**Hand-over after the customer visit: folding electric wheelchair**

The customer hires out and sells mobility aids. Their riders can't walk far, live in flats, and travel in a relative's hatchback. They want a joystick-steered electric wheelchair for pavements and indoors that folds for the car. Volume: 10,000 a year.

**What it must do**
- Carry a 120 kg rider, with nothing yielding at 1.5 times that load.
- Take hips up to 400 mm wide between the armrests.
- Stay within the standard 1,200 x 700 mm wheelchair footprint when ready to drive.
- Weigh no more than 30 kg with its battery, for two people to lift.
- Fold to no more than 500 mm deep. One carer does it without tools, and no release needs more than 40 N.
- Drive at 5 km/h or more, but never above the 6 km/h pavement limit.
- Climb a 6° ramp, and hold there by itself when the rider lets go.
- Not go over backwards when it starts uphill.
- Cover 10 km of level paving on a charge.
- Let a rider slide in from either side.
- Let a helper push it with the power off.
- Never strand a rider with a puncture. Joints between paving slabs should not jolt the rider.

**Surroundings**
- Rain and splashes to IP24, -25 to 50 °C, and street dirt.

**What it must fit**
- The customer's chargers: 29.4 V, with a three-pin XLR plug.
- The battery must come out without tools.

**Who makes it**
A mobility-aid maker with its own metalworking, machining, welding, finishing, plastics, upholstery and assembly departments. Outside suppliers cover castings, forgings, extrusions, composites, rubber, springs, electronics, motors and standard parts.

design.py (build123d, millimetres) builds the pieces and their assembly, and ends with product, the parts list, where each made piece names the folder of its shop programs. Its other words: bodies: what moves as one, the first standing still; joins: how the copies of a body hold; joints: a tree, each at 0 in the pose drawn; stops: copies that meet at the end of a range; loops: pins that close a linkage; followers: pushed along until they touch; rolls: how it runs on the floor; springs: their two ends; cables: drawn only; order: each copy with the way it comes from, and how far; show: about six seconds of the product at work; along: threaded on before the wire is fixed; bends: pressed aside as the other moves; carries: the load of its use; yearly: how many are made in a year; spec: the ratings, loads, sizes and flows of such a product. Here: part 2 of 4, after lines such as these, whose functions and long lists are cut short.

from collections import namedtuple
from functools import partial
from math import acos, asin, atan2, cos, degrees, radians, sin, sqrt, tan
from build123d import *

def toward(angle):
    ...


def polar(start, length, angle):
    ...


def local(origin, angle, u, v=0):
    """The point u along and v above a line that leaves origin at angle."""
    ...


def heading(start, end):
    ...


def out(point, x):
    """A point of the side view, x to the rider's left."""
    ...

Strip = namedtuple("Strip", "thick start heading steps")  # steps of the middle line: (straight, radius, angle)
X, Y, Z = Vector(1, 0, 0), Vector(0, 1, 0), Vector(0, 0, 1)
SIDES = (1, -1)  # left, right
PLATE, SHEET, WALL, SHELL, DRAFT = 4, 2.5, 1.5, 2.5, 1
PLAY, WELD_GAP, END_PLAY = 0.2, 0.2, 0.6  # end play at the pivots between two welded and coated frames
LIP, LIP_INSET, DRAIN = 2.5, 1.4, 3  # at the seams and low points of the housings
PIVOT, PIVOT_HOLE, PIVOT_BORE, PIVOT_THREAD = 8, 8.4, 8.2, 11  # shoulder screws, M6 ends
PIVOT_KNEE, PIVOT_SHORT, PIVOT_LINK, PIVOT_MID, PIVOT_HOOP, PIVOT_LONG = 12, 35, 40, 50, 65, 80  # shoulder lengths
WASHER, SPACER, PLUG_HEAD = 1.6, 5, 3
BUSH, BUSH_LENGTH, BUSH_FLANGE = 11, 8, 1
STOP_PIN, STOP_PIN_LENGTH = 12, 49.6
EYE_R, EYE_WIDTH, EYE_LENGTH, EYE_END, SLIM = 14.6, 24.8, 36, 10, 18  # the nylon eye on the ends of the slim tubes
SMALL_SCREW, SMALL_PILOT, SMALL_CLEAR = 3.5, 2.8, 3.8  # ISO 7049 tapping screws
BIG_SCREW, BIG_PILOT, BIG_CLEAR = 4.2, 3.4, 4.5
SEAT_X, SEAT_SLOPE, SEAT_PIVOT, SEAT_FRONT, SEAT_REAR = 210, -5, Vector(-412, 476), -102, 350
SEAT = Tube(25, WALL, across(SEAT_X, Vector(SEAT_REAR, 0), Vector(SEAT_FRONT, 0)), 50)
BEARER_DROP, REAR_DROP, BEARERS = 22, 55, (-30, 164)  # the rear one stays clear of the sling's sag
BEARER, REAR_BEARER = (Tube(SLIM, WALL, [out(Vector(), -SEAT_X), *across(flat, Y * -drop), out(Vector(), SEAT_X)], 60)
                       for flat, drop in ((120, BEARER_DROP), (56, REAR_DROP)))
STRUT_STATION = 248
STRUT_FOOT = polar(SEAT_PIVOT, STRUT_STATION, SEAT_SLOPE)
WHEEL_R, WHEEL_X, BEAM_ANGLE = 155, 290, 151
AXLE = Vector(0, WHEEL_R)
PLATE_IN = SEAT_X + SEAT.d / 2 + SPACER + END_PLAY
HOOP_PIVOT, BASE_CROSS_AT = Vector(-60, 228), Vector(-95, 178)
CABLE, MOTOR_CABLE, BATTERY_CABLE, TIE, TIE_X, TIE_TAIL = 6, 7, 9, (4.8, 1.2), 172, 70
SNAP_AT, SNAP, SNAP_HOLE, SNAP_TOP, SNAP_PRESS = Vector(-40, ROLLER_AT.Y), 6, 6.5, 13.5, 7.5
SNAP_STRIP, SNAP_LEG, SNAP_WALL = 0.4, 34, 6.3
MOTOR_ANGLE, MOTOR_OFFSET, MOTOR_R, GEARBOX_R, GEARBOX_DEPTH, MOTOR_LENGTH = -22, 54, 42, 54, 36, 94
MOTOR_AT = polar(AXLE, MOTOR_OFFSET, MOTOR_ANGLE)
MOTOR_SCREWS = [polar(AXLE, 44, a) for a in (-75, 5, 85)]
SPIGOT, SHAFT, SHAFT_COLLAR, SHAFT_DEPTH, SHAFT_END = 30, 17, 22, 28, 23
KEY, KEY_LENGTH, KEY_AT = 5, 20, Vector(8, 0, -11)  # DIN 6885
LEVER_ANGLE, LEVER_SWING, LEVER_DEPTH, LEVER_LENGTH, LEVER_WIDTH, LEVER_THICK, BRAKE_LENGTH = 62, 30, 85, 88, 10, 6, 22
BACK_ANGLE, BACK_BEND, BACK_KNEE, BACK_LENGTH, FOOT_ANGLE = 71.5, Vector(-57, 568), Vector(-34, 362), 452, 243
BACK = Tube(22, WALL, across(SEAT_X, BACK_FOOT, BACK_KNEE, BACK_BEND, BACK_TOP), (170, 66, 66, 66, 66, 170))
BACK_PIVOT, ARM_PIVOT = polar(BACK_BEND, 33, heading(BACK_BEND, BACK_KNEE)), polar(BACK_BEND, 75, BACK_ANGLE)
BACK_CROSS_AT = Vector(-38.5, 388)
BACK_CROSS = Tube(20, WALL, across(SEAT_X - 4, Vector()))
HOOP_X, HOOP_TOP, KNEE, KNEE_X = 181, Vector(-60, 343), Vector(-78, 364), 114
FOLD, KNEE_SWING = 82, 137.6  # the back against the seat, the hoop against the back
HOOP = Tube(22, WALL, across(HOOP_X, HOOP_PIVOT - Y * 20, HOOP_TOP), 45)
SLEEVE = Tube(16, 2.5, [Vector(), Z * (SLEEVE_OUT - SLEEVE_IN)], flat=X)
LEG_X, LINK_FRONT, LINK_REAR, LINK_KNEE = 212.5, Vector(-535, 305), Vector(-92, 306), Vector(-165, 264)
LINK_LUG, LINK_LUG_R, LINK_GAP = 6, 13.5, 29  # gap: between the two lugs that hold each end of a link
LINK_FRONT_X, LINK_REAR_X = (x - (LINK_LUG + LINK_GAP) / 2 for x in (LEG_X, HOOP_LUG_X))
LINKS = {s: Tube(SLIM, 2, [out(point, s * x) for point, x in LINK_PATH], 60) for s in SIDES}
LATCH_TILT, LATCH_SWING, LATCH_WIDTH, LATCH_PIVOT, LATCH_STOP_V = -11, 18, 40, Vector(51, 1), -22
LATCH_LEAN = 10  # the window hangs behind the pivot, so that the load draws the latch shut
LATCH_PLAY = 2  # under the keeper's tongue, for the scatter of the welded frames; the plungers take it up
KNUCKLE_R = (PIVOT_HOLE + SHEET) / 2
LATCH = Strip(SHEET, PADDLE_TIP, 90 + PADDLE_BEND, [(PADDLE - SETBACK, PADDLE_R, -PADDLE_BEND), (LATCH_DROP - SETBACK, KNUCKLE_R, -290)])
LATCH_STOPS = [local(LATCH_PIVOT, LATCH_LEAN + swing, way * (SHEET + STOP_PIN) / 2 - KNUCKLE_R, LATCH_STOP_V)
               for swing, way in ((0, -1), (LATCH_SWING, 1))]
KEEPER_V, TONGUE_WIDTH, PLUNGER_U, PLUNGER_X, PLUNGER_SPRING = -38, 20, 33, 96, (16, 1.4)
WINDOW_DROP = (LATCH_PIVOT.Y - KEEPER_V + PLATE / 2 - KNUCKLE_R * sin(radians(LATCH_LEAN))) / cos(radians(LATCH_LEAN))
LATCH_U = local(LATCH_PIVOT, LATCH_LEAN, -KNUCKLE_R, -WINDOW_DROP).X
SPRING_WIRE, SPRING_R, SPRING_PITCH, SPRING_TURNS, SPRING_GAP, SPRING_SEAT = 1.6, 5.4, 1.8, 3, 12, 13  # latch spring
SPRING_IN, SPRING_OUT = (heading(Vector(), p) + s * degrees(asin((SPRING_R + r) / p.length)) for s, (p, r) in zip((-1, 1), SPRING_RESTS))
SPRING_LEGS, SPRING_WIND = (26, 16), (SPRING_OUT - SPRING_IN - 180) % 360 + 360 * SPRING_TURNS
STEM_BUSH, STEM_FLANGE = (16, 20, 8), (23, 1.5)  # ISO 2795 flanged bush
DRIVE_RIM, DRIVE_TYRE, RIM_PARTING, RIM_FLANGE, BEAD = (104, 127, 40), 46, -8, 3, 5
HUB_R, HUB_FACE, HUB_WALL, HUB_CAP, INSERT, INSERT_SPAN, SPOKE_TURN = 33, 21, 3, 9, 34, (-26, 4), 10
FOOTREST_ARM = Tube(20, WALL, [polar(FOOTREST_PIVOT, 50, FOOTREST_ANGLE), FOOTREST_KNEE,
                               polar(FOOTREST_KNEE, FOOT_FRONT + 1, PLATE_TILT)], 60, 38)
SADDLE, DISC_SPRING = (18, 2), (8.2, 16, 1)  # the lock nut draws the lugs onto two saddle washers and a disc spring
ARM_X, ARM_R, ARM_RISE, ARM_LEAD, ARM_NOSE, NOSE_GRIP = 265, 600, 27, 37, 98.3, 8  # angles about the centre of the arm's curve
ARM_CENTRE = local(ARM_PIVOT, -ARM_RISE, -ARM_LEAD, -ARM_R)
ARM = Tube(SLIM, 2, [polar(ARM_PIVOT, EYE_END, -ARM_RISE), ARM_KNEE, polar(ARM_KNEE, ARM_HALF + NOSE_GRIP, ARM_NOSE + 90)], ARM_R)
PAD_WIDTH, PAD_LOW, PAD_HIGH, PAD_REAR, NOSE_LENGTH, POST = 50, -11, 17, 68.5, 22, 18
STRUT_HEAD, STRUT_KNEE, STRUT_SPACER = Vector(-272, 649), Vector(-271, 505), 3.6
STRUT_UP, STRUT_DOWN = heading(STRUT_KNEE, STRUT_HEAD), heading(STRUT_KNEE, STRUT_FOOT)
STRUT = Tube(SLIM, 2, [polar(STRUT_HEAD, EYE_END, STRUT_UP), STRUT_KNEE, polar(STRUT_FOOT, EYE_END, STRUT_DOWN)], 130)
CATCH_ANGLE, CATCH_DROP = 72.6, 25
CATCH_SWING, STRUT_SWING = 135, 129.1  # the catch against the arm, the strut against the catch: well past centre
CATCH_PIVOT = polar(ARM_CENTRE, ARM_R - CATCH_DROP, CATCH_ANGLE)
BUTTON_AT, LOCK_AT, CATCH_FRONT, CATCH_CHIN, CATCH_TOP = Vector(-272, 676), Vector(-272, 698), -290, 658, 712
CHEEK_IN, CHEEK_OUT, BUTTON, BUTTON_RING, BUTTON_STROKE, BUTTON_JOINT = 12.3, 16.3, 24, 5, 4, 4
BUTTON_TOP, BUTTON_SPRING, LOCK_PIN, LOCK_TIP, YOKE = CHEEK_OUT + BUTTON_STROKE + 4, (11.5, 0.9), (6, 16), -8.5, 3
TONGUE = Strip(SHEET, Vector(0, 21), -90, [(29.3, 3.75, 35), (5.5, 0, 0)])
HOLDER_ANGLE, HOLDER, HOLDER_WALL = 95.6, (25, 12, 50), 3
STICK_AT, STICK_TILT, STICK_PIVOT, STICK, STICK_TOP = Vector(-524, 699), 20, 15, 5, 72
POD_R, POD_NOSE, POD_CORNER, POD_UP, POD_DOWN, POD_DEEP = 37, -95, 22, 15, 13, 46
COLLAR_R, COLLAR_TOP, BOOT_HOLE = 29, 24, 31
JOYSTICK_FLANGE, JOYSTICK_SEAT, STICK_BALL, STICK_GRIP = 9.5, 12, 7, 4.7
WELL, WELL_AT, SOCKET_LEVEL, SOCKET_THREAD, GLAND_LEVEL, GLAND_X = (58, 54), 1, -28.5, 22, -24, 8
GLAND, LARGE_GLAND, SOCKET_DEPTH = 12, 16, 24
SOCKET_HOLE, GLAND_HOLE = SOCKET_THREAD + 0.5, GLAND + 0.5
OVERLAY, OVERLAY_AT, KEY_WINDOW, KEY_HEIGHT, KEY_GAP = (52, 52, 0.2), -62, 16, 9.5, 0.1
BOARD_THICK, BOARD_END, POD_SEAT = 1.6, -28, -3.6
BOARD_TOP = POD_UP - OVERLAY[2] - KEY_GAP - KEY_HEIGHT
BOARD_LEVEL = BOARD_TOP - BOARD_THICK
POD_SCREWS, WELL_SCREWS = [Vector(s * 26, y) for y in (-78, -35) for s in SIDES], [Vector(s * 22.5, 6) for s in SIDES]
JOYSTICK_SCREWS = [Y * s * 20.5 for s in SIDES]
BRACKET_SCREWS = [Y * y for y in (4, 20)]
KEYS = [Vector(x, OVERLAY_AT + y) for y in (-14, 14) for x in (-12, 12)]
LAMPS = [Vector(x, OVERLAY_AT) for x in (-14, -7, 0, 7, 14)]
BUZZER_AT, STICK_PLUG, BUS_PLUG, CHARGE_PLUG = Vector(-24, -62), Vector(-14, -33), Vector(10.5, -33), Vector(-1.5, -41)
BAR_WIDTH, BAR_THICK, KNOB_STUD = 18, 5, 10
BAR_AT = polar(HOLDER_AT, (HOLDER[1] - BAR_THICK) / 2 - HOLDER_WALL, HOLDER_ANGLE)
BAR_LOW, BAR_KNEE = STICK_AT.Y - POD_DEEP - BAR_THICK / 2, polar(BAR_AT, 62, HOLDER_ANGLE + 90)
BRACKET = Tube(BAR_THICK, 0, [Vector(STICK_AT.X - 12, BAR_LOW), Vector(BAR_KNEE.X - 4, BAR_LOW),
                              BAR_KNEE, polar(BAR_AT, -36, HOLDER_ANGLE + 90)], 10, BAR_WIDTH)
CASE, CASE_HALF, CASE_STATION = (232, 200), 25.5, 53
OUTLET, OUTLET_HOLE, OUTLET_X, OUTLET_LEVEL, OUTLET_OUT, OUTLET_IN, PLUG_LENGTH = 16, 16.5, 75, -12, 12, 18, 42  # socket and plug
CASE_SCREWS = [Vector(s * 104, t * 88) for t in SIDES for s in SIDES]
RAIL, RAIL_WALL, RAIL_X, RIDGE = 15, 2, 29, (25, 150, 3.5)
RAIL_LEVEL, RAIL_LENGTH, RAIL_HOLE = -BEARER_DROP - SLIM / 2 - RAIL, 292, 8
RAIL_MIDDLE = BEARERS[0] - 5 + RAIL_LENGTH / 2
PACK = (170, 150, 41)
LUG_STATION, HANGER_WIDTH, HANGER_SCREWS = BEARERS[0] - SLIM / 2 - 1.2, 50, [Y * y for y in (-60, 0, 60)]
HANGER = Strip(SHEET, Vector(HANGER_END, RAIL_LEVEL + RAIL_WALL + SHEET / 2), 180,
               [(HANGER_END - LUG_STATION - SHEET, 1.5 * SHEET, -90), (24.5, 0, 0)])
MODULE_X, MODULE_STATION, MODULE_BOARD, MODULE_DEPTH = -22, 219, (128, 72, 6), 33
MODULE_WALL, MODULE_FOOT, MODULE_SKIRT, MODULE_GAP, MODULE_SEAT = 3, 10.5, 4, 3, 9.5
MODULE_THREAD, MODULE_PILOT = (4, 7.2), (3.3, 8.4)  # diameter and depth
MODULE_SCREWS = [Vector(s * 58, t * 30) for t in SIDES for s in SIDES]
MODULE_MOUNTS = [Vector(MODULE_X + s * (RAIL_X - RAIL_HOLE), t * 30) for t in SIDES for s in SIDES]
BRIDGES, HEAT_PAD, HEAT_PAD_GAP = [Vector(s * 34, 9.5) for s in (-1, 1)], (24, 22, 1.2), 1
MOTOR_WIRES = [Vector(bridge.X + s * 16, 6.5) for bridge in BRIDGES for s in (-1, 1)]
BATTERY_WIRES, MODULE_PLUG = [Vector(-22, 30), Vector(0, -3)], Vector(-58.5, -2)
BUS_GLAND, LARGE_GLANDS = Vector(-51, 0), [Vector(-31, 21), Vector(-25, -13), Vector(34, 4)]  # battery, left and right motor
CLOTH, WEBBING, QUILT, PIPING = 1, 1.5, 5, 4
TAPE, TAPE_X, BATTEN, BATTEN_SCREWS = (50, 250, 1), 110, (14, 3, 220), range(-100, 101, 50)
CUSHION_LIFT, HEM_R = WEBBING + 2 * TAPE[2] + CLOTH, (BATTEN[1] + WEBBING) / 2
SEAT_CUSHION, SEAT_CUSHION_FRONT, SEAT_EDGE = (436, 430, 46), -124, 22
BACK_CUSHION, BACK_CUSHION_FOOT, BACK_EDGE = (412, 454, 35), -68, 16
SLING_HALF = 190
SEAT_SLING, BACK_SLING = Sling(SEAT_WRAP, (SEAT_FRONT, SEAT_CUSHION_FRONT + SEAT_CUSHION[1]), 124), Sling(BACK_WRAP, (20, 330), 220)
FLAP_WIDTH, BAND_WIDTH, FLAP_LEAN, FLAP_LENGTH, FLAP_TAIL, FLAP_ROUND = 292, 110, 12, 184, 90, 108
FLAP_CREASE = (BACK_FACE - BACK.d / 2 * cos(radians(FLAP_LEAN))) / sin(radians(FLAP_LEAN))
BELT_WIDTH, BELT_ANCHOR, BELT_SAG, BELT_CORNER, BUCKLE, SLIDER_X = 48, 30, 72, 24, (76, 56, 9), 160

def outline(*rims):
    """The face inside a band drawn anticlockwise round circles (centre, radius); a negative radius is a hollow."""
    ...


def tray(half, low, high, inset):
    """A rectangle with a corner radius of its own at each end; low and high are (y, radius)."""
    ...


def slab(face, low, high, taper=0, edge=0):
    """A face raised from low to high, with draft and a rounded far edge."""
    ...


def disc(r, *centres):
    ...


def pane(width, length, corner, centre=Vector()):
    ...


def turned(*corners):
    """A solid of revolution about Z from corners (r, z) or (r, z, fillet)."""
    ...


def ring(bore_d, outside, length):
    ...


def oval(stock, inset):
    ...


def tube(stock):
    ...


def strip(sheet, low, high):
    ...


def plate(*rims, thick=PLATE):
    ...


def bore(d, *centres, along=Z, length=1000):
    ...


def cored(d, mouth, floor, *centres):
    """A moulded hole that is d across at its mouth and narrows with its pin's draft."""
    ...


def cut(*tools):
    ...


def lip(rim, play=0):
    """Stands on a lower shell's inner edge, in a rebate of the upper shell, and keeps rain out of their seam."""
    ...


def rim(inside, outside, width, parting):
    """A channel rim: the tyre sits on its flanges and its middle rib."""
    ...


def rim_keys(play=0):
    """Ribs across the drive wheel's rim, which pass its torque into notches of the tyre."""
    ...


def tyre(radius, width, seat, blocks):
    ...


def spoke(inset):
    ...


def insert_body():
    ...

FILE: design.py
def make_drive_hub():
    low, high = INSERT_SPAN[0] - 2, INSERT_SPAN[1] + 2
    inside, sleeve = HUB_R - HUB_WALL, INSERT / 2 + HUB_WALL
    with BuildPart() as hub:
        with PolarLocations(0, 4):
            add(spoke(0))
        add(slab(disc(DRIVE_RIM[0] + 2), RIM_PARTING, HUB_FACE), mode=Mode.INTERSECT)
        add(turned((0, RIM_PARTING), (HUB_R + 0.5, RIM_PARTING), (HUB_R, HUB_FACE), (0, HUB_FACE)))
        with PolarLocations(0, 4):
            cut(spoke(HUB_WALL) & turned((HUB_R, RIM_PARTING), (DRIVE_RIM[0] - 0.1, RIM_PARTING),
                                         (DRIVE_RIM[0] - 0.6, HUB_FACE), (HUB_R + 0.4, HUB_FACE)))
        cut(turned((0, high), (inside - 0.3, high), (inside, HUB_FACE - 3), (inside, HUB_FACE), (0, HUB_FACE)))
        cut(slab(disc(inside + 0.3), RIM_PARTING, high - PLATE, DRAFT))
        add(slab(disc(sleeve + 0.4), high - 1, low, DRAFT))
        with PolarLocations((inside + sleeve) / 2, 6, 30):
            add(slab(pane(inside - sleeve + 3, 2.6, 0.8), high - 1, low, DRAFT))
        cut(insert_body())
        bore(27, Vector())
        add(rim(*DRIVE_RIM, RIM_PARTING))
        add(rim_keys())
    return hub.part

def make_hub_insert():
    """Moulded into the hub; takes the motor's 17 mm shaft and its DIN 6885 key."""
    with BuildPart() as insert:
        add(insert_body())
        bore(SHAFT + 0.05, Vector())
        with Locations((SHAFT / 2, 0)):
            Box(4.6, KEY + 0.05, 100, mode=Mode.SUBTRACT)
    return insert.part


def make_drive_tyre():
    with BuildPart() as rubber:
        add(tyre(WHEEL_R, DRIVE_TYRE, DRIVE_RIM, 72))
        cut(rim_keys(PLAY))
    return rubber.part


def make_hub_cap():
    seat = HUB_R - HUB_WALL
    with BuildPart() as cap:
        add(turned((0, HUB_CAP), (HUB_R - 1.2, HUB_CAP, 3), (HUB_R - 1, 0), (seat + 0.05, 0), (seat + 0.05, -3),
                   (seat - 0.6, -6), (seat - 2, -6), (seat - 2.2, 2), (seat - 2.3, HUB_CAP - SHELL, 2.5), (0, HUB_CAP - SHELL)))
    return cap.part


# Hoop, links, back frame and latch
def make_hoop():
    with BuildPart() as hoop, Locations(-HOOP_PIVOT):
        add(tube(HOOP))
        bore(SLEEVE.d + WELD_GAP, HOOP_PIVOT)
    return hoop.part


def make_hoop_sleeve():
    return tube(SLEEVE)


def make_hoop_lug():
    with BuildPart() as lug, Locations(-LINK_REAR):
        add(plate((LINK_REAR, LINK_LUG_R), (Vector(HOOP_PIVOT.X, 262), 6), (Vector(HOOP_PIVOT.X, 290), 6), thick=LINK_LUG))
        bore(PIVOT_HOLE, LINK_REAR)
    return lug.part


def make_inner_hoop_lug():
    """Hangs from the hoop's top tube and holds the inner end of the link's screw."""
    way = heading(LINK_REAR, HOOP_TOP)
    with BuildPart() as lug, Locations(-LINK_REAR):
        add(plate((LINK_REAR, LINK_LUG_R), (local(HOOP_TOP, way, -2, -13), 2), (local(HOOP_TOP, way, -2, 13), 2)))
        bore(HOOP.d + WELD_GAP, HOOP_TOP)
        bore(PIVOT_HOLE, LINK_REAR)
    return lug.part


def make_lower_knee():
    way = heading(KNEE, HOOP_TOP)
    with BuildPart() as lug, Locations(-KNEE):
        add(plate((KNEE, 12), (local(HOOP_TOP, way, -2, -13), 2), (local(HOOP_TOP, way, -2, 13), 2)))
        bore(HOOP.d + WELD_GAP, HOOP_TOP)
        bore(PIVOT_HOLE, KNEE)
    return lug.part


def make_upper_knee():
    """Its nose meets the hoop's top tube when the chair is folded."""
    folded = heading(KNEE, HOOP_TOP) - KNEE_SWING
    nose = local(polar(KNEE, (HOOP_TOP - KNEE).length, folded), folded, -2, -HOOP.d / 2 - 5)
    with BuildPart() as lug, Locations(-KNEE):
        add(plate((KNEE, 11), (BACK_CROSS_AT, 16.5), (nose, 6)))
        bore(BACK_CROSS.d + WELD_GAP, BACK_CROSS_AT)
        bore(HOOP.d, polar(KNEE, (HOOP_TOP - KNEE).length, folded))
        bore(PIVOT_HOLE, KNEE)
    return lug.part


def make_keeper():
    """Welded to the hoop; the plungers press on it and the latch takes its tongue."""
    top = (HOOP_TOP - BACK_CROSS_AT).rotate(Axis.Z, -LATCH_TILT)
    front, rear, wide = top.X + sqrt((HOOP.d / 2) ** 2 - max(KEEPER_V - PLATE - top.Y, 0) ** 2), LATCH_U - SHEET / 2 - 1.5, PLUNGER_X + 12
    with BuildPart() as keeper:
        with BuildSketch() as blank:
            with Locations((0, (front + rear) / 2)):
                Rectangle(2 * wide, rear - front)
            with Locations((0, rear)):
                Rectangle(TONGUE_WIDTH, 17)
            fillet(blank.vertices(), 2)
        extrude(amount=-PLATE)
    return keeper.part


def make_link(s):
    with BuildPart() as link, Locations(-out(LINK_FRONT, s * LINK_FRONT_X)):
        add(tube(LINKS[s]))
        bore(PIVOT_HOLE, LINK_FRONT, LINK_REAR)
    return link.part


def eye_socket():
    return Rot(0, 90, 0) * turned((0, -EYE_END), (SLIM / 2 + 0.05, -EYE_END), (SLIM / 2 + 0.85, 2 * EYE_LENGTH), (0, 2 * EYE_LENGTH))


def make_eye():
    with BuildPart() as eye:
        Sphere(EYE_R)
        Box(3 * EYE_R, 3 * EYE_R, EYE_WIDTH, mode=Mode.INTERSECT)
        add(Rot(0, 90, 0) * turned((0, -EYE_END - 2), (12, -EYE_END - 2, 5), (12, EYE_LENGTH, 1), (0, EYE_LENGTH)))
        cut(eye_socket())
        bore(PIVOT_BORE, Vector())
    return eye.part


def make_bush():
    """Floats in its hole; the joint holds it in by its flange."""
    inside, outside = PIVOT_BORE / 2, BUSH / 2 - 0.04
    with BuildPart() as bush:
        add(turned((inside, BUSH_FLANGE), (8, BUSH_FLANGE), (8, 0), (outside, 0), (outside, 1 - BUSH_LENGTH),
                   (outside - 0.4, -BUSH_LENGTH), (inside, -BUSH_LENGTH)))
    return bush.part


def make_spacer(length):
    with BuildPart() as spacer:
        add(turned((PIVOT_BORE / 2, 0), (8.5, 0), (8.4, length), (PIVOT_BORE / 2, length)))
    return spacer.part


def make_back_frame():
    with BuildPart() as frame, Locations(-BACK_PIVOT):
        add(tube(BACK))
        bore(BUSH, BACK_PIVOT)
        bore(PIVOT_HOLE, ARM_PIVOT)
        bore(6.4, polar(BACK_BEND, BELT_ANCHOR, BACK_ANGLE))
        screws = [out(local(BACK_BEND, BACK_ANGLE, BACK_SLING.middle + u, -BACK.d / 2), s * SEAT_X) for u in BATTEN_SCREWS for s in SIDES]
        bore(BIG_PILOT, *screws, along=toward(BACK_ANGLE + 90), length=BACK.d)
    return frame.part


def make_back_cross_tube():
    with BuildPart() as cross:
        add(tube(BACK_CROSS))
        bore(BACK.d + 0.8, Z * SEAT_X, Z * -SEAT_X, along=toward(88))
    return cross.part


def make_latch_lug():
    """."""
    with BuildPart() as lug:
        add(plate(((4, -BACK_CROSS.d / 2), 2), *[(stop, 12.5) for stop in LATCH_STOPS],
                  (LATCH_PIVOT + X * 4, 12), ((4, BACK_CROSS.d / 2 - 2), 2)))
        bore(BACK_CROSS.d + WELD_GAP, Vector())
        bore(PIVOT_HOLE, LATCH_PIVOT)
        bore(STOP_PIN + WELD_GAP, *LATCH_STOPS)
    return lug.part


def make_plunger_plate():
    with BuildPart() as bracket:
        add(slab(pane(24, PLUNGER_U + 18, 5, (0, PLUNGER_U / 2 + 3)), 0, SHEET))
        bore(BUSH, Y * PLUNGER_U)
    return bracket.part


def make_latch():
    """Its window drops over the keeper's tongue and locks the frame open."""
    with BuildPart() as latch:
        add(strip(LATCH, -LATCH_WIDTH / 2, LATCH_WIDTH / 2))
        Box(30, 2 * SPRING_SEAT, SPRING_GAP, mode=Mode.SUBTRACT)
        with Locations((-KNUCKLE_R, -WINDOW_DROP)):
            Box(10, PLATE + 2 * LATCH_PLAY + SHEET * tan(radians(LATCH_LEAN)), TONGUE_WIDTH + 4, mode=Mode.SUBTRACT)
    return latch.part


def latch_wire():
    height = SPRING_PITCH * SPRING_WIND / 360
    with BuildLine() as wire:
        coil = Rot(0, 0, SPRING_IN + 90) * Helix(SPRING_PITCH, height, SPRING_R, (0, 0, -height / 2), mode=Mode.PRIVATE)
        Line(polar(coil @ 0, SPRING_LEGS[0], SPRING_IN), coil @ 0)
        add(coil)
        Line(coil @ 1, polar(coil @ 1, SPRING_LEGS[1], SPRING_OUT))
    return wire.wire()

def make_latch_spring():
    """One leg lies on the front stop pin, the other behind the latch."""
    with BuildPart() as spring:
        with BuildSketch(latch_wire() ^ 0):
            Circle(SPRING_WIRE / 2)
        sweep(path=latch_wire(), transition=Transition.TRANSFORMED)
    return spring.part


def make_coil_spring(size, length):
    outside, wire = size
    return ring(outside - 2 * wire, outside, length)


# Seat
def make_seat_frame():
    with BuildPart() as frame:
        add(tube(SEAT))
        bore(PIVOT_HOLE, Vector(), X * STRUT_STATION)
        screws = [Vector(SEAT_SLING.middle + u, -SEAT.d / 2, s * SEAT_X) for u in BATTEN_SCREWS for s in SIDES]
        bore(BIG_PILOT, *screws, along=Y, length=SEAT.d)
    return frame.part


def make_seat_ear():
    with BuildPart() as ear, Locations(-BACK_PIVOT):
        add(plate((BACK_PIVOT, 12), (seat_spot(322, 36), -24), (seat_spot(SEAT_REAR - 46), 10), (seat_spot(SEAT_REAR + 14, 13), 23)))
        bore(PIVOT_HOLE, BACK_PIVOT)
    return ear.part


def make_bearer(stock):
    """Spans the seat frame and carries the battery's rails; the front one takes a rivet nut."""
    with BuildPart() as bearer:
        add(tube(stock))
        bore(SEAT.d + WELD_GAP, Z * SEAT_X, Z * -SEAT_X, along=X)
        if stock is BEARER:
            bore(9, Vector(-SLIM / 2, -BEARER_DROP), along=X, length=SLIM)
    return bearer.part

def make_battery_rail():
    """Has the drive module's holes at both ends, so that it fits either side."""
    with BuildPart() as rail:
        with BuildSketch():
            Polygon((0, 0), (RAIL, 0), (RAIL, RAIL_WALL), (RAIL_WALL, RAIL_WALL), (RAIL_WALL, RAIL), (0, RAIL), align=None)
        extrude(amount=RAIL_LENGTH / 2, both=True)
        bore(BIG_CLEAR, *[Vector(RAIL_HOLE, 0, s * (MODULE_STATION + p.Y - RAIL_MIDDLE)) for p in MODULE_MOUNTS[::2] for s in SIDES], along=Y)
    return rail.part


def make_post(frame):
    """Stands out from a frame tube and carries an eye."""
    with BuildPart() as post:
        add(slab(disc(POST / 2), 4, ARM_X - EYE_WIDTH / 2 - END_PLAY - SEAT_X))
        bore(frame.d + WELD_GAP, Vector(), along=X)
        bore(PIVOT_HOLE, Vector())
    return post.part


# Armrests
def make_arm_tube():
    with BuildPart() as arm, Locations(-ARM_PIVOT):
        add(tube(ARM))
        bore(PIVOT_HOLE, ARM_PIVOT)
    return arm.part


def pad_section(inset=0):
    return tray(PAD_WIDTH / 2, (PAD_LOW, 11), (PAD_HIGH, 14), inset)


def make_arm_pad():
    with BuildPart() as pad:
        with BuildSketch(Plane(Y * ARM_R, x_dir=Z, z_dir=-X)):
            add(pad_section())
            Circle(SLIM / 2, mode=Mode.SUBTRACT)
            with Locations((0, -7)):
                Rectangle(HOLDER[0] + 1, 20, mode=Mode.SUBTRACT)
        revolve(axis=Axis.Z, revolution_arc=ARM_NOSE - PAD_REAR)
        split(bisect_by=Plane(Y * (ARM_R + PAD_LOW + 4), z_dir=toward(215)))
    return pad.part


def make_pad_nose():
    seat = SLIM / 2 - ARM.wall
    with BuildPart() as nose:
        add(slab(pad_section(), 0, NOSE_LENGTH, 1, 9))
        cut(slab(pad_section(1.7), 0, NOSE_LENGTH - 2, 1, 7))
        add(turned((seat - 1.9, NOSE_LENGTH - 1.5), (seat + 0.8, NOSE_LENGTH - 1.5), (seat + 0.6, NOSE_GRIP),
                   (seat + 0.04, NOSE_GRIP), (seat + 0.04, NOSE_GRIP - 3), (seat - 0.3, 0), (seat - 1.6, 0)))
    return nose.part


def make_strut():
    with BuildPart() as strut, Locations(-STRUT_FOOT):
        add(tube(STRUT))
        bore(PIVOT_HOLE, STRUT_FOOT, STRUT_HEAD)
    return strut.part


def make_catch_lug():
    """Carries the catch's pivot under the arm."""
    with BuildPart() as lug:
        add(plate((Vector(), 10), ((CATCH_DROP - 1, -10), 3), ((CATCH_DROP - 1, 10), 3), thick=SHEET))
        bore(PIVOT_HOLE, Vector())
    return lug.part


def make_catch_tongue():
    """Its bent tip pushes the lock pin aside when the arm comes down."""
    with BuildPart() as tongue:
        add(strip(TONGUE, -8, 8))
        bore(LOCK_PIN[0] + 0.4, Vector(), along=X, length=2 * SHEET)
    return tongue.part


def catch_gap():
    """The room between the catch's cheeks; the foot of its front wall is the strut's stop."""
    raised = STRUT_UP - STRUT_SWING
    with BuildPart() as gap:
        with BuildSketch(Plane((CATCH_FRONT - 10, CATCH_TOP + 5, 0), x_dir=X, z_dir=-Y)):
            Rectangle(200, 2 * CHEEK_IN - 0.1, align=(Align.MIN, Align.CENTER))
        extrude(amount=120, taper=-DRAFT / 2)
        with BuildSketch():
            foot = [local(STRUT_HEAD, raised, u, SLIM / 2) for u in (-60, -25)]
            Polygon(*foot, (foot[1].X + 1.2, CATCH_TOP + 6), (foot[0].X, CATCH_TOP + 6), align=None)
        extrude(amount=CHEEK_OUT, both=True, mode=Mode.SUBTRACT)
    return gap.part


def make_catch():
    """The link between arm and strut: locked, it is part of the arm; freed by the button, it lets the arm swing up.

    Pushed back past centre against the strut, it props the raised arm."""
    rims = outline((STRUT_HEAD, 13), ((-212, 615), -51), (CATCH_PIVOT, 12), ((CATCH_PIVOT.X - 20, CATCH_TOP), 5),
                   ((CATCH_FRONT + 5, CATCH_TOP + 5), 5), ((CATCH_FRONT + 5, CATCH_CHIN), 5))
    with BuildPart() as catch, Locations(-CATCH_PIVOT):
        for s in SIDES:
            add(slab(rims, 0, s * CHEEK_OUT, DRAFT, 2) & slab(disc(ARM_R + PAD_LOW - 0.5, ARM_CENTRE), 0, s * CHEEK_OUT, DRAFT))
            add(slab(rims, 0, s * SLIM / 2, DRAFT) & slab(disc(ARM_R - SLIM / 2, ARM_CENTRE), 0, s * SLIM / 2, DRAFT))
            add(slab(disc(8, STRUT_HEAD, CATCH_PIVOT), s * CHEEK_IN, s * (PIVOT_SHORT - PLAY) / 2))
        add(slab(disc(BUTTON / 2 + 3, BUTTON_AT), CHEEK_OUT, CHEEK_OUT + BUTTON_RING, 2))
        cut(catch_gap(), slab(disc(BUTTON / 2 + 0.5, BUTTON_AT), CHEEK_OUT + BUTTON_RING, CHEEK_OUT, DRAFT))
        bore(PIVOT_BORE, STRUT_HEAD, CATCH_PIVOT, BUTTON_AT)
        bore(BUTTON_SPRING[0] + 1, BUTTON_AT + Z * CHEEK_OUT, length=CHEEK_OUT)
        bore(LOCK_PIN[0] + PLAY, LOCK_AT - Z * CHEEK_OUT, length=CHEEK_OUT)
    return catch.part


def make_button():
    skirt = CHEEK_OUT + BUTTON_STROKE
    with BuildPart() as button:
        add(turned((0, BUTTON_TOP), (BUTTON / 2 - 0.1, BUTTON_TOP, 1.5), (BUTTON / 2, skirt),
                   (BUTTON / 2 - 1.8, skirt), (BUTTON / 2 - 1.9, BUTTON_TOP - SHELL), (3.8, BUTTON_TOP - SHELL),
                   (3.5, BUTTON_JOINT), (0, BUTTON_JOINT)))
        cored(SMALL_PILOT, BUTTON_JOINT, BUTTON_TOP - SHELL - 2)
    return button.part


def make_yoke():
    """Goes inward with the button and draws the lock pin out of the tongue."""
    lock, back = X * (LOCK_AT - BUTTON_AT).length, LOCK_TIP - LOCK_PIN[1]
    with BuildPart() as yoke:
        add(slab(outline((Vector(), 8), (lock, 6.5)), -CHEEK_OUT, -CHEEK_OUT - YOKE, DRAFT, 1))
        add(slab(disc(5.4, lock), -CHEEK_OUT - 1, back - 2, DRAFT, 1.5))
        add(slab(disc(4), -CHEEK_OUT, BUTTON_JOINT, DRAFT / 2))
        cored(SMALL_CLEAR + 0.4, -CHEEK_OUT - YOKE, BUTTON_JOINT)
        cut(slab(disc(LOCK_PIN[0] / 2 - 0.03, lock), back, 0))
    return yoke.part


def make_holder():
    with BuildPart() as holder:
        with BuildSketch(Plane.XZ):
            RectangleRounded(*HOLDER[:2], HOLDER_WALL + 0.5)
            RectangleRounded(HOLDER[0] - 2 * HOLDER_WALL, HOLDER[1] - 2 * HOLDER_WALL, 0.5, mode=Mode.SUBTRACT)
        extrude(amount=HOLDER[2] / 2, both=True)
        bore(6, Z * -HOLDER[1] / 2, length=HOLDER[1])
    return holder.part


# Controller
def make_bracket():
    with BuildPart() as bracket, Locations(-BAR_AT):
        add(tube(BRACKET))
        bore(BIG_CLEAR, *[Vector(STICK_AT.X + p.Y, BAR_LOW) for p in BRACKET_SCREWS], along=Y, length=20)
    return bracket.part


def pod_outline(inset=0):
    return outline((Vector(), POD_R - inset), *[((s * (POD_R - POD_CORNER), POD_NOSE + POD_CORNER), POD_CORNER - inset) for s in (-1, 1)])


def make_pod_top():
    """Boot and key film close all its openings."""
    with BuildPart() as top:
        add(slab(pod_outline(), 0, POD_UP, 2, 4))
        add(slab(disc(COLLAR_R), POD_UP - 1, COLLAR_TOP, 3, 3))
        cut(slab(pod_outline(SHELL), 0, POD_UP - SHELL, 2, 1.5), slab(disc(COLLAR_R - SHELL), POD_UP - SHELL - 1, COLLAR_TOP - SHELL, 3, 1))
        cut(lip(pod_outline, PLAY))
        for screws, root, foot in ((POD_SCREWS, POD_UP - SHELL, BOARD_TOP), (WELL_SCREWS, COLLAR_TOP - SHELL, BOARD_TOP),
                                   (JOYSTICK_SCREWS, COLLAR_TOP - SHELL, JOYSTICK_SEAT)):
            add(slab(disc(3.8, *screws), root + 0.5, foot, DRAFT / 2))
            cored(SMALL_PILOT, foot, root + 0.5, *screws)
        cut(slab(pane(OVERLAY[0] + 0.6, OVERLAY[1] + 0.6, 12.3, Y * OVERLAY_AT), POD_UP - OVERLAY[2], POD_UP))
        bore(BOOT_HOLE, Vector())
        bore(KEY_WINDOW, *KEYS)
        bore(5.4, *LAMPS)
    return top.part


def well_wall(way, z):
    """A plane on the outside of the well's front (way = -1) or rear wall."""
    y = WELL_AT + way * (WELL[1] / 2 + (z + POD_DOWN - 1) * tan(radians(DRAFT)))
    return Plane((GLAND_X if way > 0 else 0, y, z), x_dir=X, z_dir=(0, way * cos(radians(DRAFT)), -sin(radians(DRAFT))))


def make_pod_base():
    with BuildPart() as base:
        add(slab(pod_outline(), 0, -POD_DOWN, 2, 3))
        add(slab(pane(*WELL, 12, Y * WELL_AT), 1 - POD_DOWN, -POD_DEEP, DRAFT, 3))
        cut(slab(pod_outline(SHELL), 0, SHELL - POD_DOWN, 2, 0.5))
        cut(slab(pane(WELL[0] - 2 * SHELL + 0.1, WELL[1] - 2 * SHELL + 0.1, 9.5, Y * WELL_AT), 4 - POD_DOWN, SHELL - POD_DEEP, DRAFT, 0.5))
        add(lip(pod_outline))
        for screws, floor, head in ((POD_SCREWS, -POD_DOWN, BOARD_LEVEL), (WELL_SCREWS, -POD_DEEP, BOARD_TOP)):
            add(slab(disc(5.7, *screws), floor + 2, POD_SEAT + 2, DRAFT / 2))
            add(slab(disc(3.9, *screws), POD_SEAT + 2, head, DRAFT))
            cut(slab(disc(3.9, *screws), floor, POD_SEAT, DRAFT / 2))
            cored(SMALL_CLEAR + 0.2, POD_SEAT, head, *screws)
        add(slab(disc(4.4, *BRACKET_SCREWS), 1 - POD_DEEP, 10 - POD_DEEP, DRAFT))
        bore(DRAIN, Vector(16, -16, -POD_DEEP), length=4 * SHELL)
        bore(2, *[BUZZER_AT + (0, y, -POD_DOWN) for y in (-4, 0, 4)], length=4 * SHELL)  # sound holes
        cored(BIG_PILOT, -POD_DEEP, 0, *BRACKET_SCREWS)
        for d, wall in ((SOCKET_HOLE, well_wall(-1, SOCKET_LEVEL)), (GLAND_HOLE, well_wall(1, GLAND_LEVEL))):
            bore(d, wall.origin, along=Y, length=8)
    return base.part


def make_overlay():
    """The film over keys and lamps, thin enough to work a key with 3 N."""
    with BuildPart() as film:
        add(slab(pane(*OVERLAY[:2], 12), 0, OVERLAY[2]))
    return film.part


def make_board():
    """Carries keys, lamps and horn, close under the film."""
    with BuildPart() as board:
        add(slab(tray(POD_R, (POD_NOSE, POD_CORNER), (BOARD_END + SHELL + 1.5, 7), SHELL + 1.5), 0, BOARD_THICK))
        bore(SMALL_CLEAR, *POD_SCREWS)
    return board.part


def make_boot():
    neck = BOOT_HOLE / 2
    folds = [(r, COLLAR_TOP + z) for r, z in ((neck, 0.5), (24, 3.5), (neck, 7.5), (21.5, 11.5), (13, 16), (12, 21))]
    inner = [(r - 2.6 if r > 20 else r - 1.6, z - 1.2 * (k == len(folds) - 1)) for k, (r, z) in enumerate(folds)]
    lip = COLLAR_TOP - SHELL
    with BuildPart() as boot:
        add(turned((neck - 1.6, lip - 1.5), (neck + 1.5, lip - 1.5), (neck + 1.5, lip), (neck, lip),
                   *folds, (STICK_GRIP / 2, folds[-1][1]), (STICK_GRIP / 2, inner[-1][1]), *inner[::-1]))
    return boot.part


def make_stick_knob():
    with BuildPart() as knob:
        add(turned((0, 90), (8.5, 90, 5), (10.3, 74, 30), (10.5, 58, 12), (23.5, 47, 1),
                   (23.5, 45), (STICK_GRIP / 2, 45), (STICK_GRIP / 2, STICK_TOP), (0, STICK_TOP)))
    return knob.part


# Drive module
def module_outline(grow=0):
    return pane(*[size + 2 * grow for size in MODULE_BOARD[:2]], MODULE_BOARD[2] + grow)


def module_casting():
    with BuildPart() as base:
        add(slab(module_outline(6.5), MODULE_SKIRT, -MODULE_WALL, 2, 2))
        cut(slab(module_outline(4.5), MODULE_SKIRT, 0, 2, 0.6))
        with Locations(*BRIDGES):
            add(slab(pane(*HEAT_PAD[:2], 2), 0, MODULE_GAP - HEAT_PAD_GAP, 5))
        with GridLocations(10, 0, 13, 1):
            add(slab(pane(2.4, 44, 1.1), -MODULE_WALL, 2 - MODULE_FOOT, 3))
        add(slab(disc(4.6, *MODULE_MOUNTS), -MODULE_WALL, -MODULE_FOOT, 2))
        for end in (MODULE_GAP, 1.5 - MODULE_FOOT):
            add(slab(disc(4.4, *MODULE_SCREWS), -1, end, 2))
        fillet([edge for face in base.faces().sort_by(SortBy.AREA)[-2:] for wire in face.inner_wires() for edge in wire.edges()], 0.6)
    return base.part


def make_module_base():
    """Heat sink and roof of the power stage: its skirt hangs over the cover's rim and all its holes are blind."""
    with BuildPart() as base:
        add(module_casting())
        for d, depth in (MODULE_THREAD, MODULE_PILOT):
            cut(slab(disc(d / 2, *MODULE_MOUNTS), -MODULE_FOOT, depth - MODULE_FOOT))
            cut(slab(disc(d / 2, *MODULE_SCREWS), MODULE_GAP, MODULE_GAP - depth))
    return base.part


def screw_pockets(wall):
    with BuildSketch() as corners, GridLocations(MODULE_BOARD[0] + 10, MODULE_BOARD[1] + 10, 2, 2):
        RectangleRounded(31 + 2 * wall, 31 + 2 * wall, 4.5 + wall)
    return slab(corners.sketch, MODULE_DEPTH, MODULE_SEAT - wall, DRAFT)


def make_module_cover():
    """Its screws clamp the board on the base; the cables leave downward."""
    with BuildPart() as cover:
        add(slab(module_outline(1.5 + SHELL), END_PLAY, MODULE_DEPTH, DRAFT, 3))
        cut(slab(module_outline(1.5), END_PLAY, MODULE_DEPTH - SHELL, DRAFT, 0.5) - screw_pockets(SHELL))
        add(slab(disc(4.4, *MODULE_SCREWS), MODULE_SEAT - SHELL, MODULE_GAP + BOARD_THICK))
        cut(screw_pockets(0))
        bore(BIG_CLEAR, *MODULE_SCREWS)
        bore(GLAND_HOLE, BUS_GLAND)
        bore(LARGE_GLAND + 0.5, *LARGE_GLANDS)
        bore(DRAIN, Y * (MODULE_BOARD[1] / 2 - 2))
    return cover.part


def make_drive_board():
    """."""
    with BuildPart() as board:
        add(slab(module_outline(), 0, BOARD_THICK))
        bore(BIG_CLEAR, *MODULE_SCREWS)
        bore(3, *BATTERY_WIRES)
        bore(2.15, *MOTOR_WIRES)
    return board.part


# Battery
def case_outline(inset=0):
    return pane(*[size - 2 * inset for size in CASE], 5 - inset)


def case_shell(way):
    with BuildPart() as shell:
        add(slab(case_outline(), 0, way * CASE_HALF, DRAFT, 3))
        cut(slab(case_outline(SHELL), 0, way * (CASE_HALF - SHELL), DRAFT, 0.5))
    return shell.part


def make_case_top():
    ridge = CASE_HALF + RIDGE[2]
    with BuildPart() as top:
        add(case_shell(1))
        cut(lip(case_outline, PLAY))
        add(slab(pane(*RIDGE[:2], 3), CASE_HALF - 1, ridge, DRAFT))
        cut(slab(pane(RIDGE[0] - 2 * SHELL, RIDGE[1] - 2 * SHELL, 1), CASE_HALF - SHELL, ridge - SHELL, DRAFT))
        add(slab(disc(4.2, *HANGER_SCREWS), ridge - 1, CASE_HALF - SHELL - 1, DRAFT))
        add(slab(disc(3.8, *CASE_SCREWS), CASE_HALF - 1, 0, DRAFT / 2))
        cored(SMALL_PILOT, 0, CASE_HALF - SHELL - 3, *CASE_SCREWS)
        bore(BIG_PILOT, *HANGER_SCREWS)
    return top.part


def make_hanger():
    """Slides on the rails; its lug is screwed to the front bearer."""
    with BuildPart() as hanger:
        add(strip(HANGER, -HANGER_WIDTH / 2, HANGER_WIDTH / 2))
        bore(BIG_CLEAR, *[Vector(CASE_STATION + p.Y, HANGER.start.Y) for p in HANGER_SCREWS], along=Y, length=10)
        bore(6.6, Vector(LUG_STATION, -BEARER_DROP), along=X, length=10)
    return hanger.part

def make_case_bottom():
    front = -CASE[1] / 2
    grip = lambda inset: outline(*[((x, y), 6 - inset)
                                   for x, y in ((34, front - 22), (48, front + 4), (-48, front + 4), (-34, front - 22))])
    with BuildPart() as bottom:
        add(slab(grip(0), 0, 2 - CASE_HALF, DRAFT))
        cut(slab(grip(4), 0, 2 - CASE_HALF, -DRAFT), slab(pane(CASE[0] - 3, CASE[1] - 3, 4), 0, -CASE_HALF))
        add(case_shell(-1))
        add(lip(case_outline))
        add(slab(disc(6.3, *CASE_SCREWS), 1 - CASE_HALF, 0, DRAFT))
        cut(slab(disc(4.2, *CASE_SCREWS), -CASE_HALF, -SHELL, DRAFT))
        bore(SMALL_CLEAR, *CASE_SCREWS)
        bore(OUTLET_HOLE, case_wall().origin, along=Y, length=8)
    return bottom.part


def case_wall():
    return Plane((OUTLET_X, CASE[1] / 2 + OUTLET_LEVEL * tan(radians(DRAFT)), OUTLET_LEVEL),
                 x_dir=X, z_dir=(0, cos(radians(DRAFT)), -sin(radians(DRAFT))))


# Upholstery
def seat_outline(inset):
    width, length, _ = SEAT_CUSHION
    return pane(width - 2 * inset, length - 2 * inset, 45 - inset, Y * length / 2)


def back_outline(inset):
    width, length, _ = BACK_CUSHION
    half = [(width / 2 - 52, 35), (width / 2 - 35, 130), (width / 2 - 35, length - 75), (width / 2 - 80, length - 35)]
    return outline(*[(p, 35 - inset) for p in half + [(-x, y) for x, y in half[::-1]]])


def seat_pad(inset):
    return slab(seat_outline(inset), 0, SEAT_CUSHION[2] - inset, 2, SEAT_EDGE - inset)

def back_pad(inset):
    """Its top thins out under the head flap."""
    width, _, height = BACK_CUSHION
    top_tube = Vector(BACK_LENGTH - BACK_CUSHION_FOOT, -BACK.d / 2 - CUSHION_LIFT)
    crease = local(top_tube, -FLAP_LEAN, -FLAP_CREASE, BACK.d / 2) - Vector(inset * tan(radians(FLAP_LEAN / 2)), inset)
    with BuildPart() as pad:
        add(slab(back_outline(inset), 0, height - inset, 2, BACK_EDGE - inset))
        with BuildSketch(Plane.YZ):
            with BuildLine():
                FilletPolyline((-1, crease.Y), crease, polar(crease, FLAP_CREASE, -FLAP_LEAN),
                               (-1, -5), radius=[0, 120 - inset, 0, 0], close=True)
            make_face()
        extrude(amount=width, both=True, mode=Mode.INTERSECT)
    return pad.part


def make_seat_foam():
    with BuildPart() as foam:
        add(seat_pad(CLOTH))
        with Locations(Y * SEAT_CUSHION[1] / 2), GridLocations(85, 85, 4, 4):  # cored from below to soften it
            cut(slab(disc(29), 0, 26, 5, 8))
    return foam.part


def make_back_foam():
    return back_pad(CLOTH)


def make_cover(pad):
    with BuildPart() as cover:
        add(pad(0))
        cut(pad(CLOTH))
    return cover.part


def make_lining(rim):
    """The cushion's underside, sewn to its cover round the foam."""
    with BuildPart() as lining:
        add(slab(rim(0), -CLOTH, 0))
    return lining.part


def make_sling(cloth, span, middle):
    """Wraps round the two side tubes and is hemmed round a batten under each; beyond the wrap it is narrower."""
    with BuildPart() as sling:
        add(strip(cloth, middle - BATTEN[2] / 2, middle + BATTEN[2] / 2))
        add(strip(Strip(WEBBING, Vector(-SLING_HALF, -cloth.start.Y - 2 * HEM_R), 0, [(2 * SLING_HALF, 0, 0)]), *span))
        bore(BIG_CLEAR, *[Vector(s * SEAT_X, cloth.start.Y + HEM_R, middle + u) for u in BATTEN_SCREWS for s in SIDES], along=Y, length=10)
    return sling.part


def make_batten():
    """Clamps a sling to its tube and takes its pull along the whole hem."""
    with BuildPart() as batten:
        add(slab(pane(BATTEN[0], BATTEN[2], 3), -BATTEN[1] / 2, BATTEN[1] / 2))
        bore(BIG_CLEAR, *[Y * u for u in BATTEN_SCREWS])
    return batten.part


def make_flap(cloth, width):
    """The head flap and the red band sewn down its middle."""
    with BuildPart() as flap:
        add(strip(cloth, -width / 2, width / 2))
        hanging = Plane(Vector(), x_dir=toward(180 - FLAP_LEAN), z_dir=toward(90 - FLAP_LEAN))
        with BuildSketch(hanging), Locations((FLAP_LENGTH - FLAP_ROUND - 0.5, 0)):
            Rectangle(2 * FLAP_ROUND, 2 * FLAP_WIDTH, align=(Align.MIN, Align.CENTER))
            Ellipse(FLAP_ROUND, FLAP_WIDTH / 2 + 0.1, mode=Mode.SUBTRACT)
        extrude(amount=BACK.d, mode=Mode.SUBTRACT)
    return flap.part


# Bought parts
def hexagon(flats, low, high):
    with BuildSketch() as face:
        RegularPolygon(flats / 2, 6, major_radius=False)
    return slab(face.sketch, low, high)


def make_button_screw(d, length, thread=0):
    """ISO 7380; with thread, a shoulder screw with an M6 end."""
    end = [(3, -length), (3, -length - thread), (0, -length - thread)] if thread else [(0, -length)]
    with BuildPart() as screw:
        add(turned((0, 0.55 * d), (0.55 * d, 0.55 * d, 0.6 * d), (0.875 * d, 0.1 * d), (0.875 * d, 0), (d / 2, 0), (d / 2, -length), *end))
        cut(hexagon(0.63 * d, 0.2 * d, d))
    return screw.part


def make_cap_screw(d, length):
    with BuildPart() as screw:
        add(turned((0, d), (0.75 * d + 0.5, d, 0.5), (0.75 * d + 0.5, 0), (d / 2, 0), (d / 2, -length), (0, -length)))
        cut(hexagon(d - 1, d / 2, d))
    return screw.part


def make_tapping_screw(d, length):
    with BuildPart() as screw:
        add(turned((0, 0.83 * d), (0.95 * d, 0.83 * d, 0.35 * d), (0.95 * d, 0),
                   (d / 2, 0), (d / 2, 0.8 * d - length), (0.1 * d, -length), (0, -length)))
        with Locations((0, 0, 0.83 * d)), PolarLocations(0, 2, angular_range=180):
            Box(d, 0.2 * d, d, mode=Mode.SUBTRACT)
    return screw.part


def make_nut(d, flats, body, high):
    with BuildPart() as nut:
        add(hexagon(flats, 0, body))
        add(slab(disc(0.47 * flats), 0, high))
        bore(d, Vector())
    return nut.part


def make_dome_nut():
    with BuildPart() as nut:
        add(hexagon(10, 0, 4.8))
        add(slab(disc(4.75), 0, 12, edge=4.5))
        cut(slab(disc(3), 0, 7.2))
    return nut.part


def make_rivet_nut():
    with BuildPart() as nut:
        add(turned((3, 0), (6.2, 0), (6.2, 1.2), (4.5, 1.2), (4.5, 14), (3, 14)))
    return nut.part


def make_star_knob():
    with BuildPart() as knob:
        add(turned((0, -KNOB_STUD), (3, -KNOB_STUD), (3, 0), (6, 0), (6, 3), (16, 4, 2), (16, 11, 2), (0, 12)))
        bore(12, *[toward(a) * 19 for a in range(0, 360, 72)])
    return knob.part


def make_plug(stock):
    with BuildPart() as plug:
        add(slab(oval(stock, 0), 0, PLUG_HEAD, edge=2))
        add(slab(oval(stock, stock.wall - 0.04) - oval(stock, stock.wall + 2), 0, -10))
    return plug.part


def make_snap_spring():
    """The bow and the resting leg of a V spring, which presses on both walls of the slider."""
    bow, rest, spread = 1.5, 10, 20
    leg = (2 * SNAP_WALL - bow * (1 + cos(radians(spread))) - rest * (1 - cos(radians(spread)))) / sin(radians(spread))
    steps = [(0, bow, spread - 180), (leg, rest, -spread), (rest, 0, 0)]
    return Rot(90, 0, 0) * strip(Strip(SNAP_STRIP, Vector(SNAP_LEG, SNAP_WALL), 0, steps), -SNAP / 2, SNAP / 2)


def make_snap_button():
    """The V spring's other leg; its solid button stands in a hole of the anti-tip tube and keeps the slider from turning."""
    with BuildPart() as snap:
        add(Rot(90, 0, 0) * strip(Strip(SNAP_STRIP, Vector(-4, SNAP_WALL), 0, [(SNAP_LEG + 4, 0, 0)]), -SNAP / 2, SNAP / 2))
        add(slab(disc(SNAP / 2 - 0.1), SNAP_WALL, SNAP_TOP, edge=2))
    return snap.part


def make_saddle_washer():
    """Sits on the round edge of the footrest's arm and turns with it."""
    (outside, thick), r = SADDLE, FOOTREST_ARM.d / 2
    with BuildPart() as saddle:
        add(slab(disc(outside / 2), thick, -r))
        bore(2 * r, Z * -r, along=X)
        bore(PIVOT_HOLE, Vector())
    return saddle.part


def make_stem_bush():
    (inside, outside, length), (flange, thick) = STEM_BUSH, STEM_FLANGE
    return turned((inside / 2 + 0.01, thick), (flange / 2, thick), (flange / 2, 0), (outside / 2 + 0.005, 0),
                  (outside / 2 + 0.005, thick - length), (inside / 2 + 0.01, thick - length))


def make_inner_ring(bearing):
    return ring(bearing[0], bearing[1], bearing[3])


def make_outer_ring(bearing):
    return ring(bearing[1] + 0.1, bearing[2], bearing[3])


def make_key():
    return slab(pane(KEY, KEY, 0.2), -KEY_LENGTH / 2, KEY_LENGTH / 2)


def lever_room(play, *angles):
    """The brake lever's hub and arm, at one angle or swept between two."""
    tips = [(toward(a) * LEVER_LENGTH, LEVER_WIDTH / 2) for a in angles]
    with BuildPart() as body:
        for face in (outline((Vector(), LEVER_WIDTH / 2), *tips), disc(LEVER_WIDTH + play)):
            add(slab(face, -LEVER_THICK / 2 - play, LEVER_THICK / 2 + play))
    return body.part


def make_gearmotor():
    axis = MOTOR_AT - AXLE
    with BuildPart() as motor:
        add(slab(outline((Vector(), GEARBOX_R), (axis, MOTOR_R + 3)), 0, -GEARBOX_DEPTH, edge=5))
        add(slab(disc(MOTOR_R - 2, axis), 0, -MOTOR_LENGTH + BRAKE_LENGTH))
        add(slab(disc(MOTOR_R, axis), -MOTOR_LENGTH + BRAKE_LENGTH, -MOTOR_LENGTH, edge=4))
        add(slab(disc(SPIGOT / 2), 0, PLATE + 2))
        cut(slab(disc(SHAFT_COLLAR / 2 + 0.05), PLATE + 2, -SHAFT_DEPTH), slab(disc(3, *[p - AXLE for p in MOTOR_SCREWS]), 0, -16))
        cut(Pos(out(axis, -LEVER_DEPTH)) * lever_room(PLAY, LEVER_ANGLE, LEVER_ANGLE + LEVER_SWING))
    return motor.part


def make_output_shaft():
    root, (collar, seat) = PLATE_IN - SHAFT_DEPTH + PLAY - WHEEL_X, INSERT_SPAN
    with BuildPart() as shaft:
        add(turned((0, root), (SHAFT_COLLAR / 2, root), (SHAFT_COLLAR / 2, collar), (SHAFT / 2, collar),
                   (SHAFT / 2, seat - 0.5), (6, seat - 0.5), (6, SHAFT_END), (0, SHAFT_END)))
        cut(Pos(KEY_AT) * make_key())
    return shaft.part


def make_joystick():
    with BuildPart() as body:
        add(turned((0, 0), (15, 0), (15, JOYSTICK_SEAT), (12, JOYSTICK_SEAT), (12, STICK_PIVOT + 4), (0, STICK_PIVOT + 4)))
        add(slab(outline(*[(screw, 5) for screw in JOYSTICK_SCREWS]), JOYSTICK_FLANGE, JOYSTICK_SEAT))
        with Locations(Z * STICK_PIVOT):
            Sphere(STICK_BALL + 0.05, mode=Mode.SUBTRACT)
        bore(SMALL_CLEAR, *JOYSTICK_SCREWS)
    return body.part


def make_stick():
    with BuildPart() as stick:
        with Locations(Z * STICK_PIVOT):
            Sphere(STICK_BALL)
        add(slab(disc(STICK / 2), STICK_PIVOT, STICK_TOP))
    return stick.part


def make_charging_socket():
    """Three-pin XLR, female."""
    with BuildPart() as socket:
        add(turned((0, -SOCKET_DEPTH), (SOCKET_THREAD / 2, -SOCKET_DEPTH), (SOCKET_THREAD / 2, 0), (13, 0),
                   (13, 2, 1), (9.3, 2), (9.3, -2), (7.9, -2), (7.9, 1.5), (0, 1.5)))
        pins = disc(1.3, *[toward(a) * 4.1 for a in (0, 90, 180)])
        cut(slab(pins, -8, 2))
        add(slab(pins, -SOCKET_DEPTH, -SOCKET_DEPTH - 5))
    return socket.part


def make_battery_socket():
    with BuildPart() as socket:
        add(slab(disc(OUTLET / 2), -OUTLET_IN, OUTLET_OUT))
        add(slab(disc(OUTLET / 2 + 2.5), 0, 2.5))
        cut(slab(disc(2, X * 3.5, X * -3.5), 0, OUTLET_OUT))
    return socket.part


def make_battery_plug():
    """Its ring screws onto the socket."""
    r = OUTLET / 2
    return turned((r, 4), (r + 2.5, 4), (r + 2.5, 20, 1), (r, 21), (r - 1.5, PLUG_LENGTH, 1), (0, PLUG_LENGTH), (0, OUTLET_OUT), (r, OUTLET_OUT))


def make_gland(d, high):
    with BuildPart() as gland:
        add(turned((0, -8), (d / 2, -8), (d / 2, 5.5), (0.56 * d + 1.7, 5.5), (0.56 * d + 1.7, high, 4), (0, high)))
        add(hexagon(d + 3, 0, 3.5))
        bore(0.75 * d - 2, Vector())
    return gland.part


def make_cable_tie(host, cable, tail):
    """Holds a cable against a tube."""
    (width, thick), r = TIE, host.d / 2
    loop = lambda grow: outline((Vector(), r + grow), (Y * (r + cable / 2), cable / 2 + grow))
    with BuildPart() as tie:
        add(slab(loop(thick) - loop(0), -width / 2, width / 2))
        with Locations((0, -r)):
            Box(8, 6, 8, align=(Align.CENTER, Align.MAX, Align.CENTER))
        with Locations((0, -r - 3)):
            Box(tail, thick, width, align=(Align.MAX, Align.CENTER, Align.CENTER))
    return tie.part


def make_piping(seam):
    with BuildPart() as cord:
        with BuildSketch(seam ^ 0):
            Circle(PIPING / 2)
        sweep(path=seam)
    return cord.part


def open_seam(rim, low, high):
    """A cushion's rim between low and high: its piping ends short of the fold between seat and back."""
    return Wire(rim.edges().filter_by_position(Axis.Y, low, high))


def flap_seam():
    return Edge.make_ellipse(FLAP_WIDTH / 2 + PIPING / 2, FLAP_ROUND + PIPING / 2 - 0.5, start_angle=180, end_angle=360)


def make_cell_pack():
    return slab(pane(*PACK[:2], 9), 0, PACK[2])
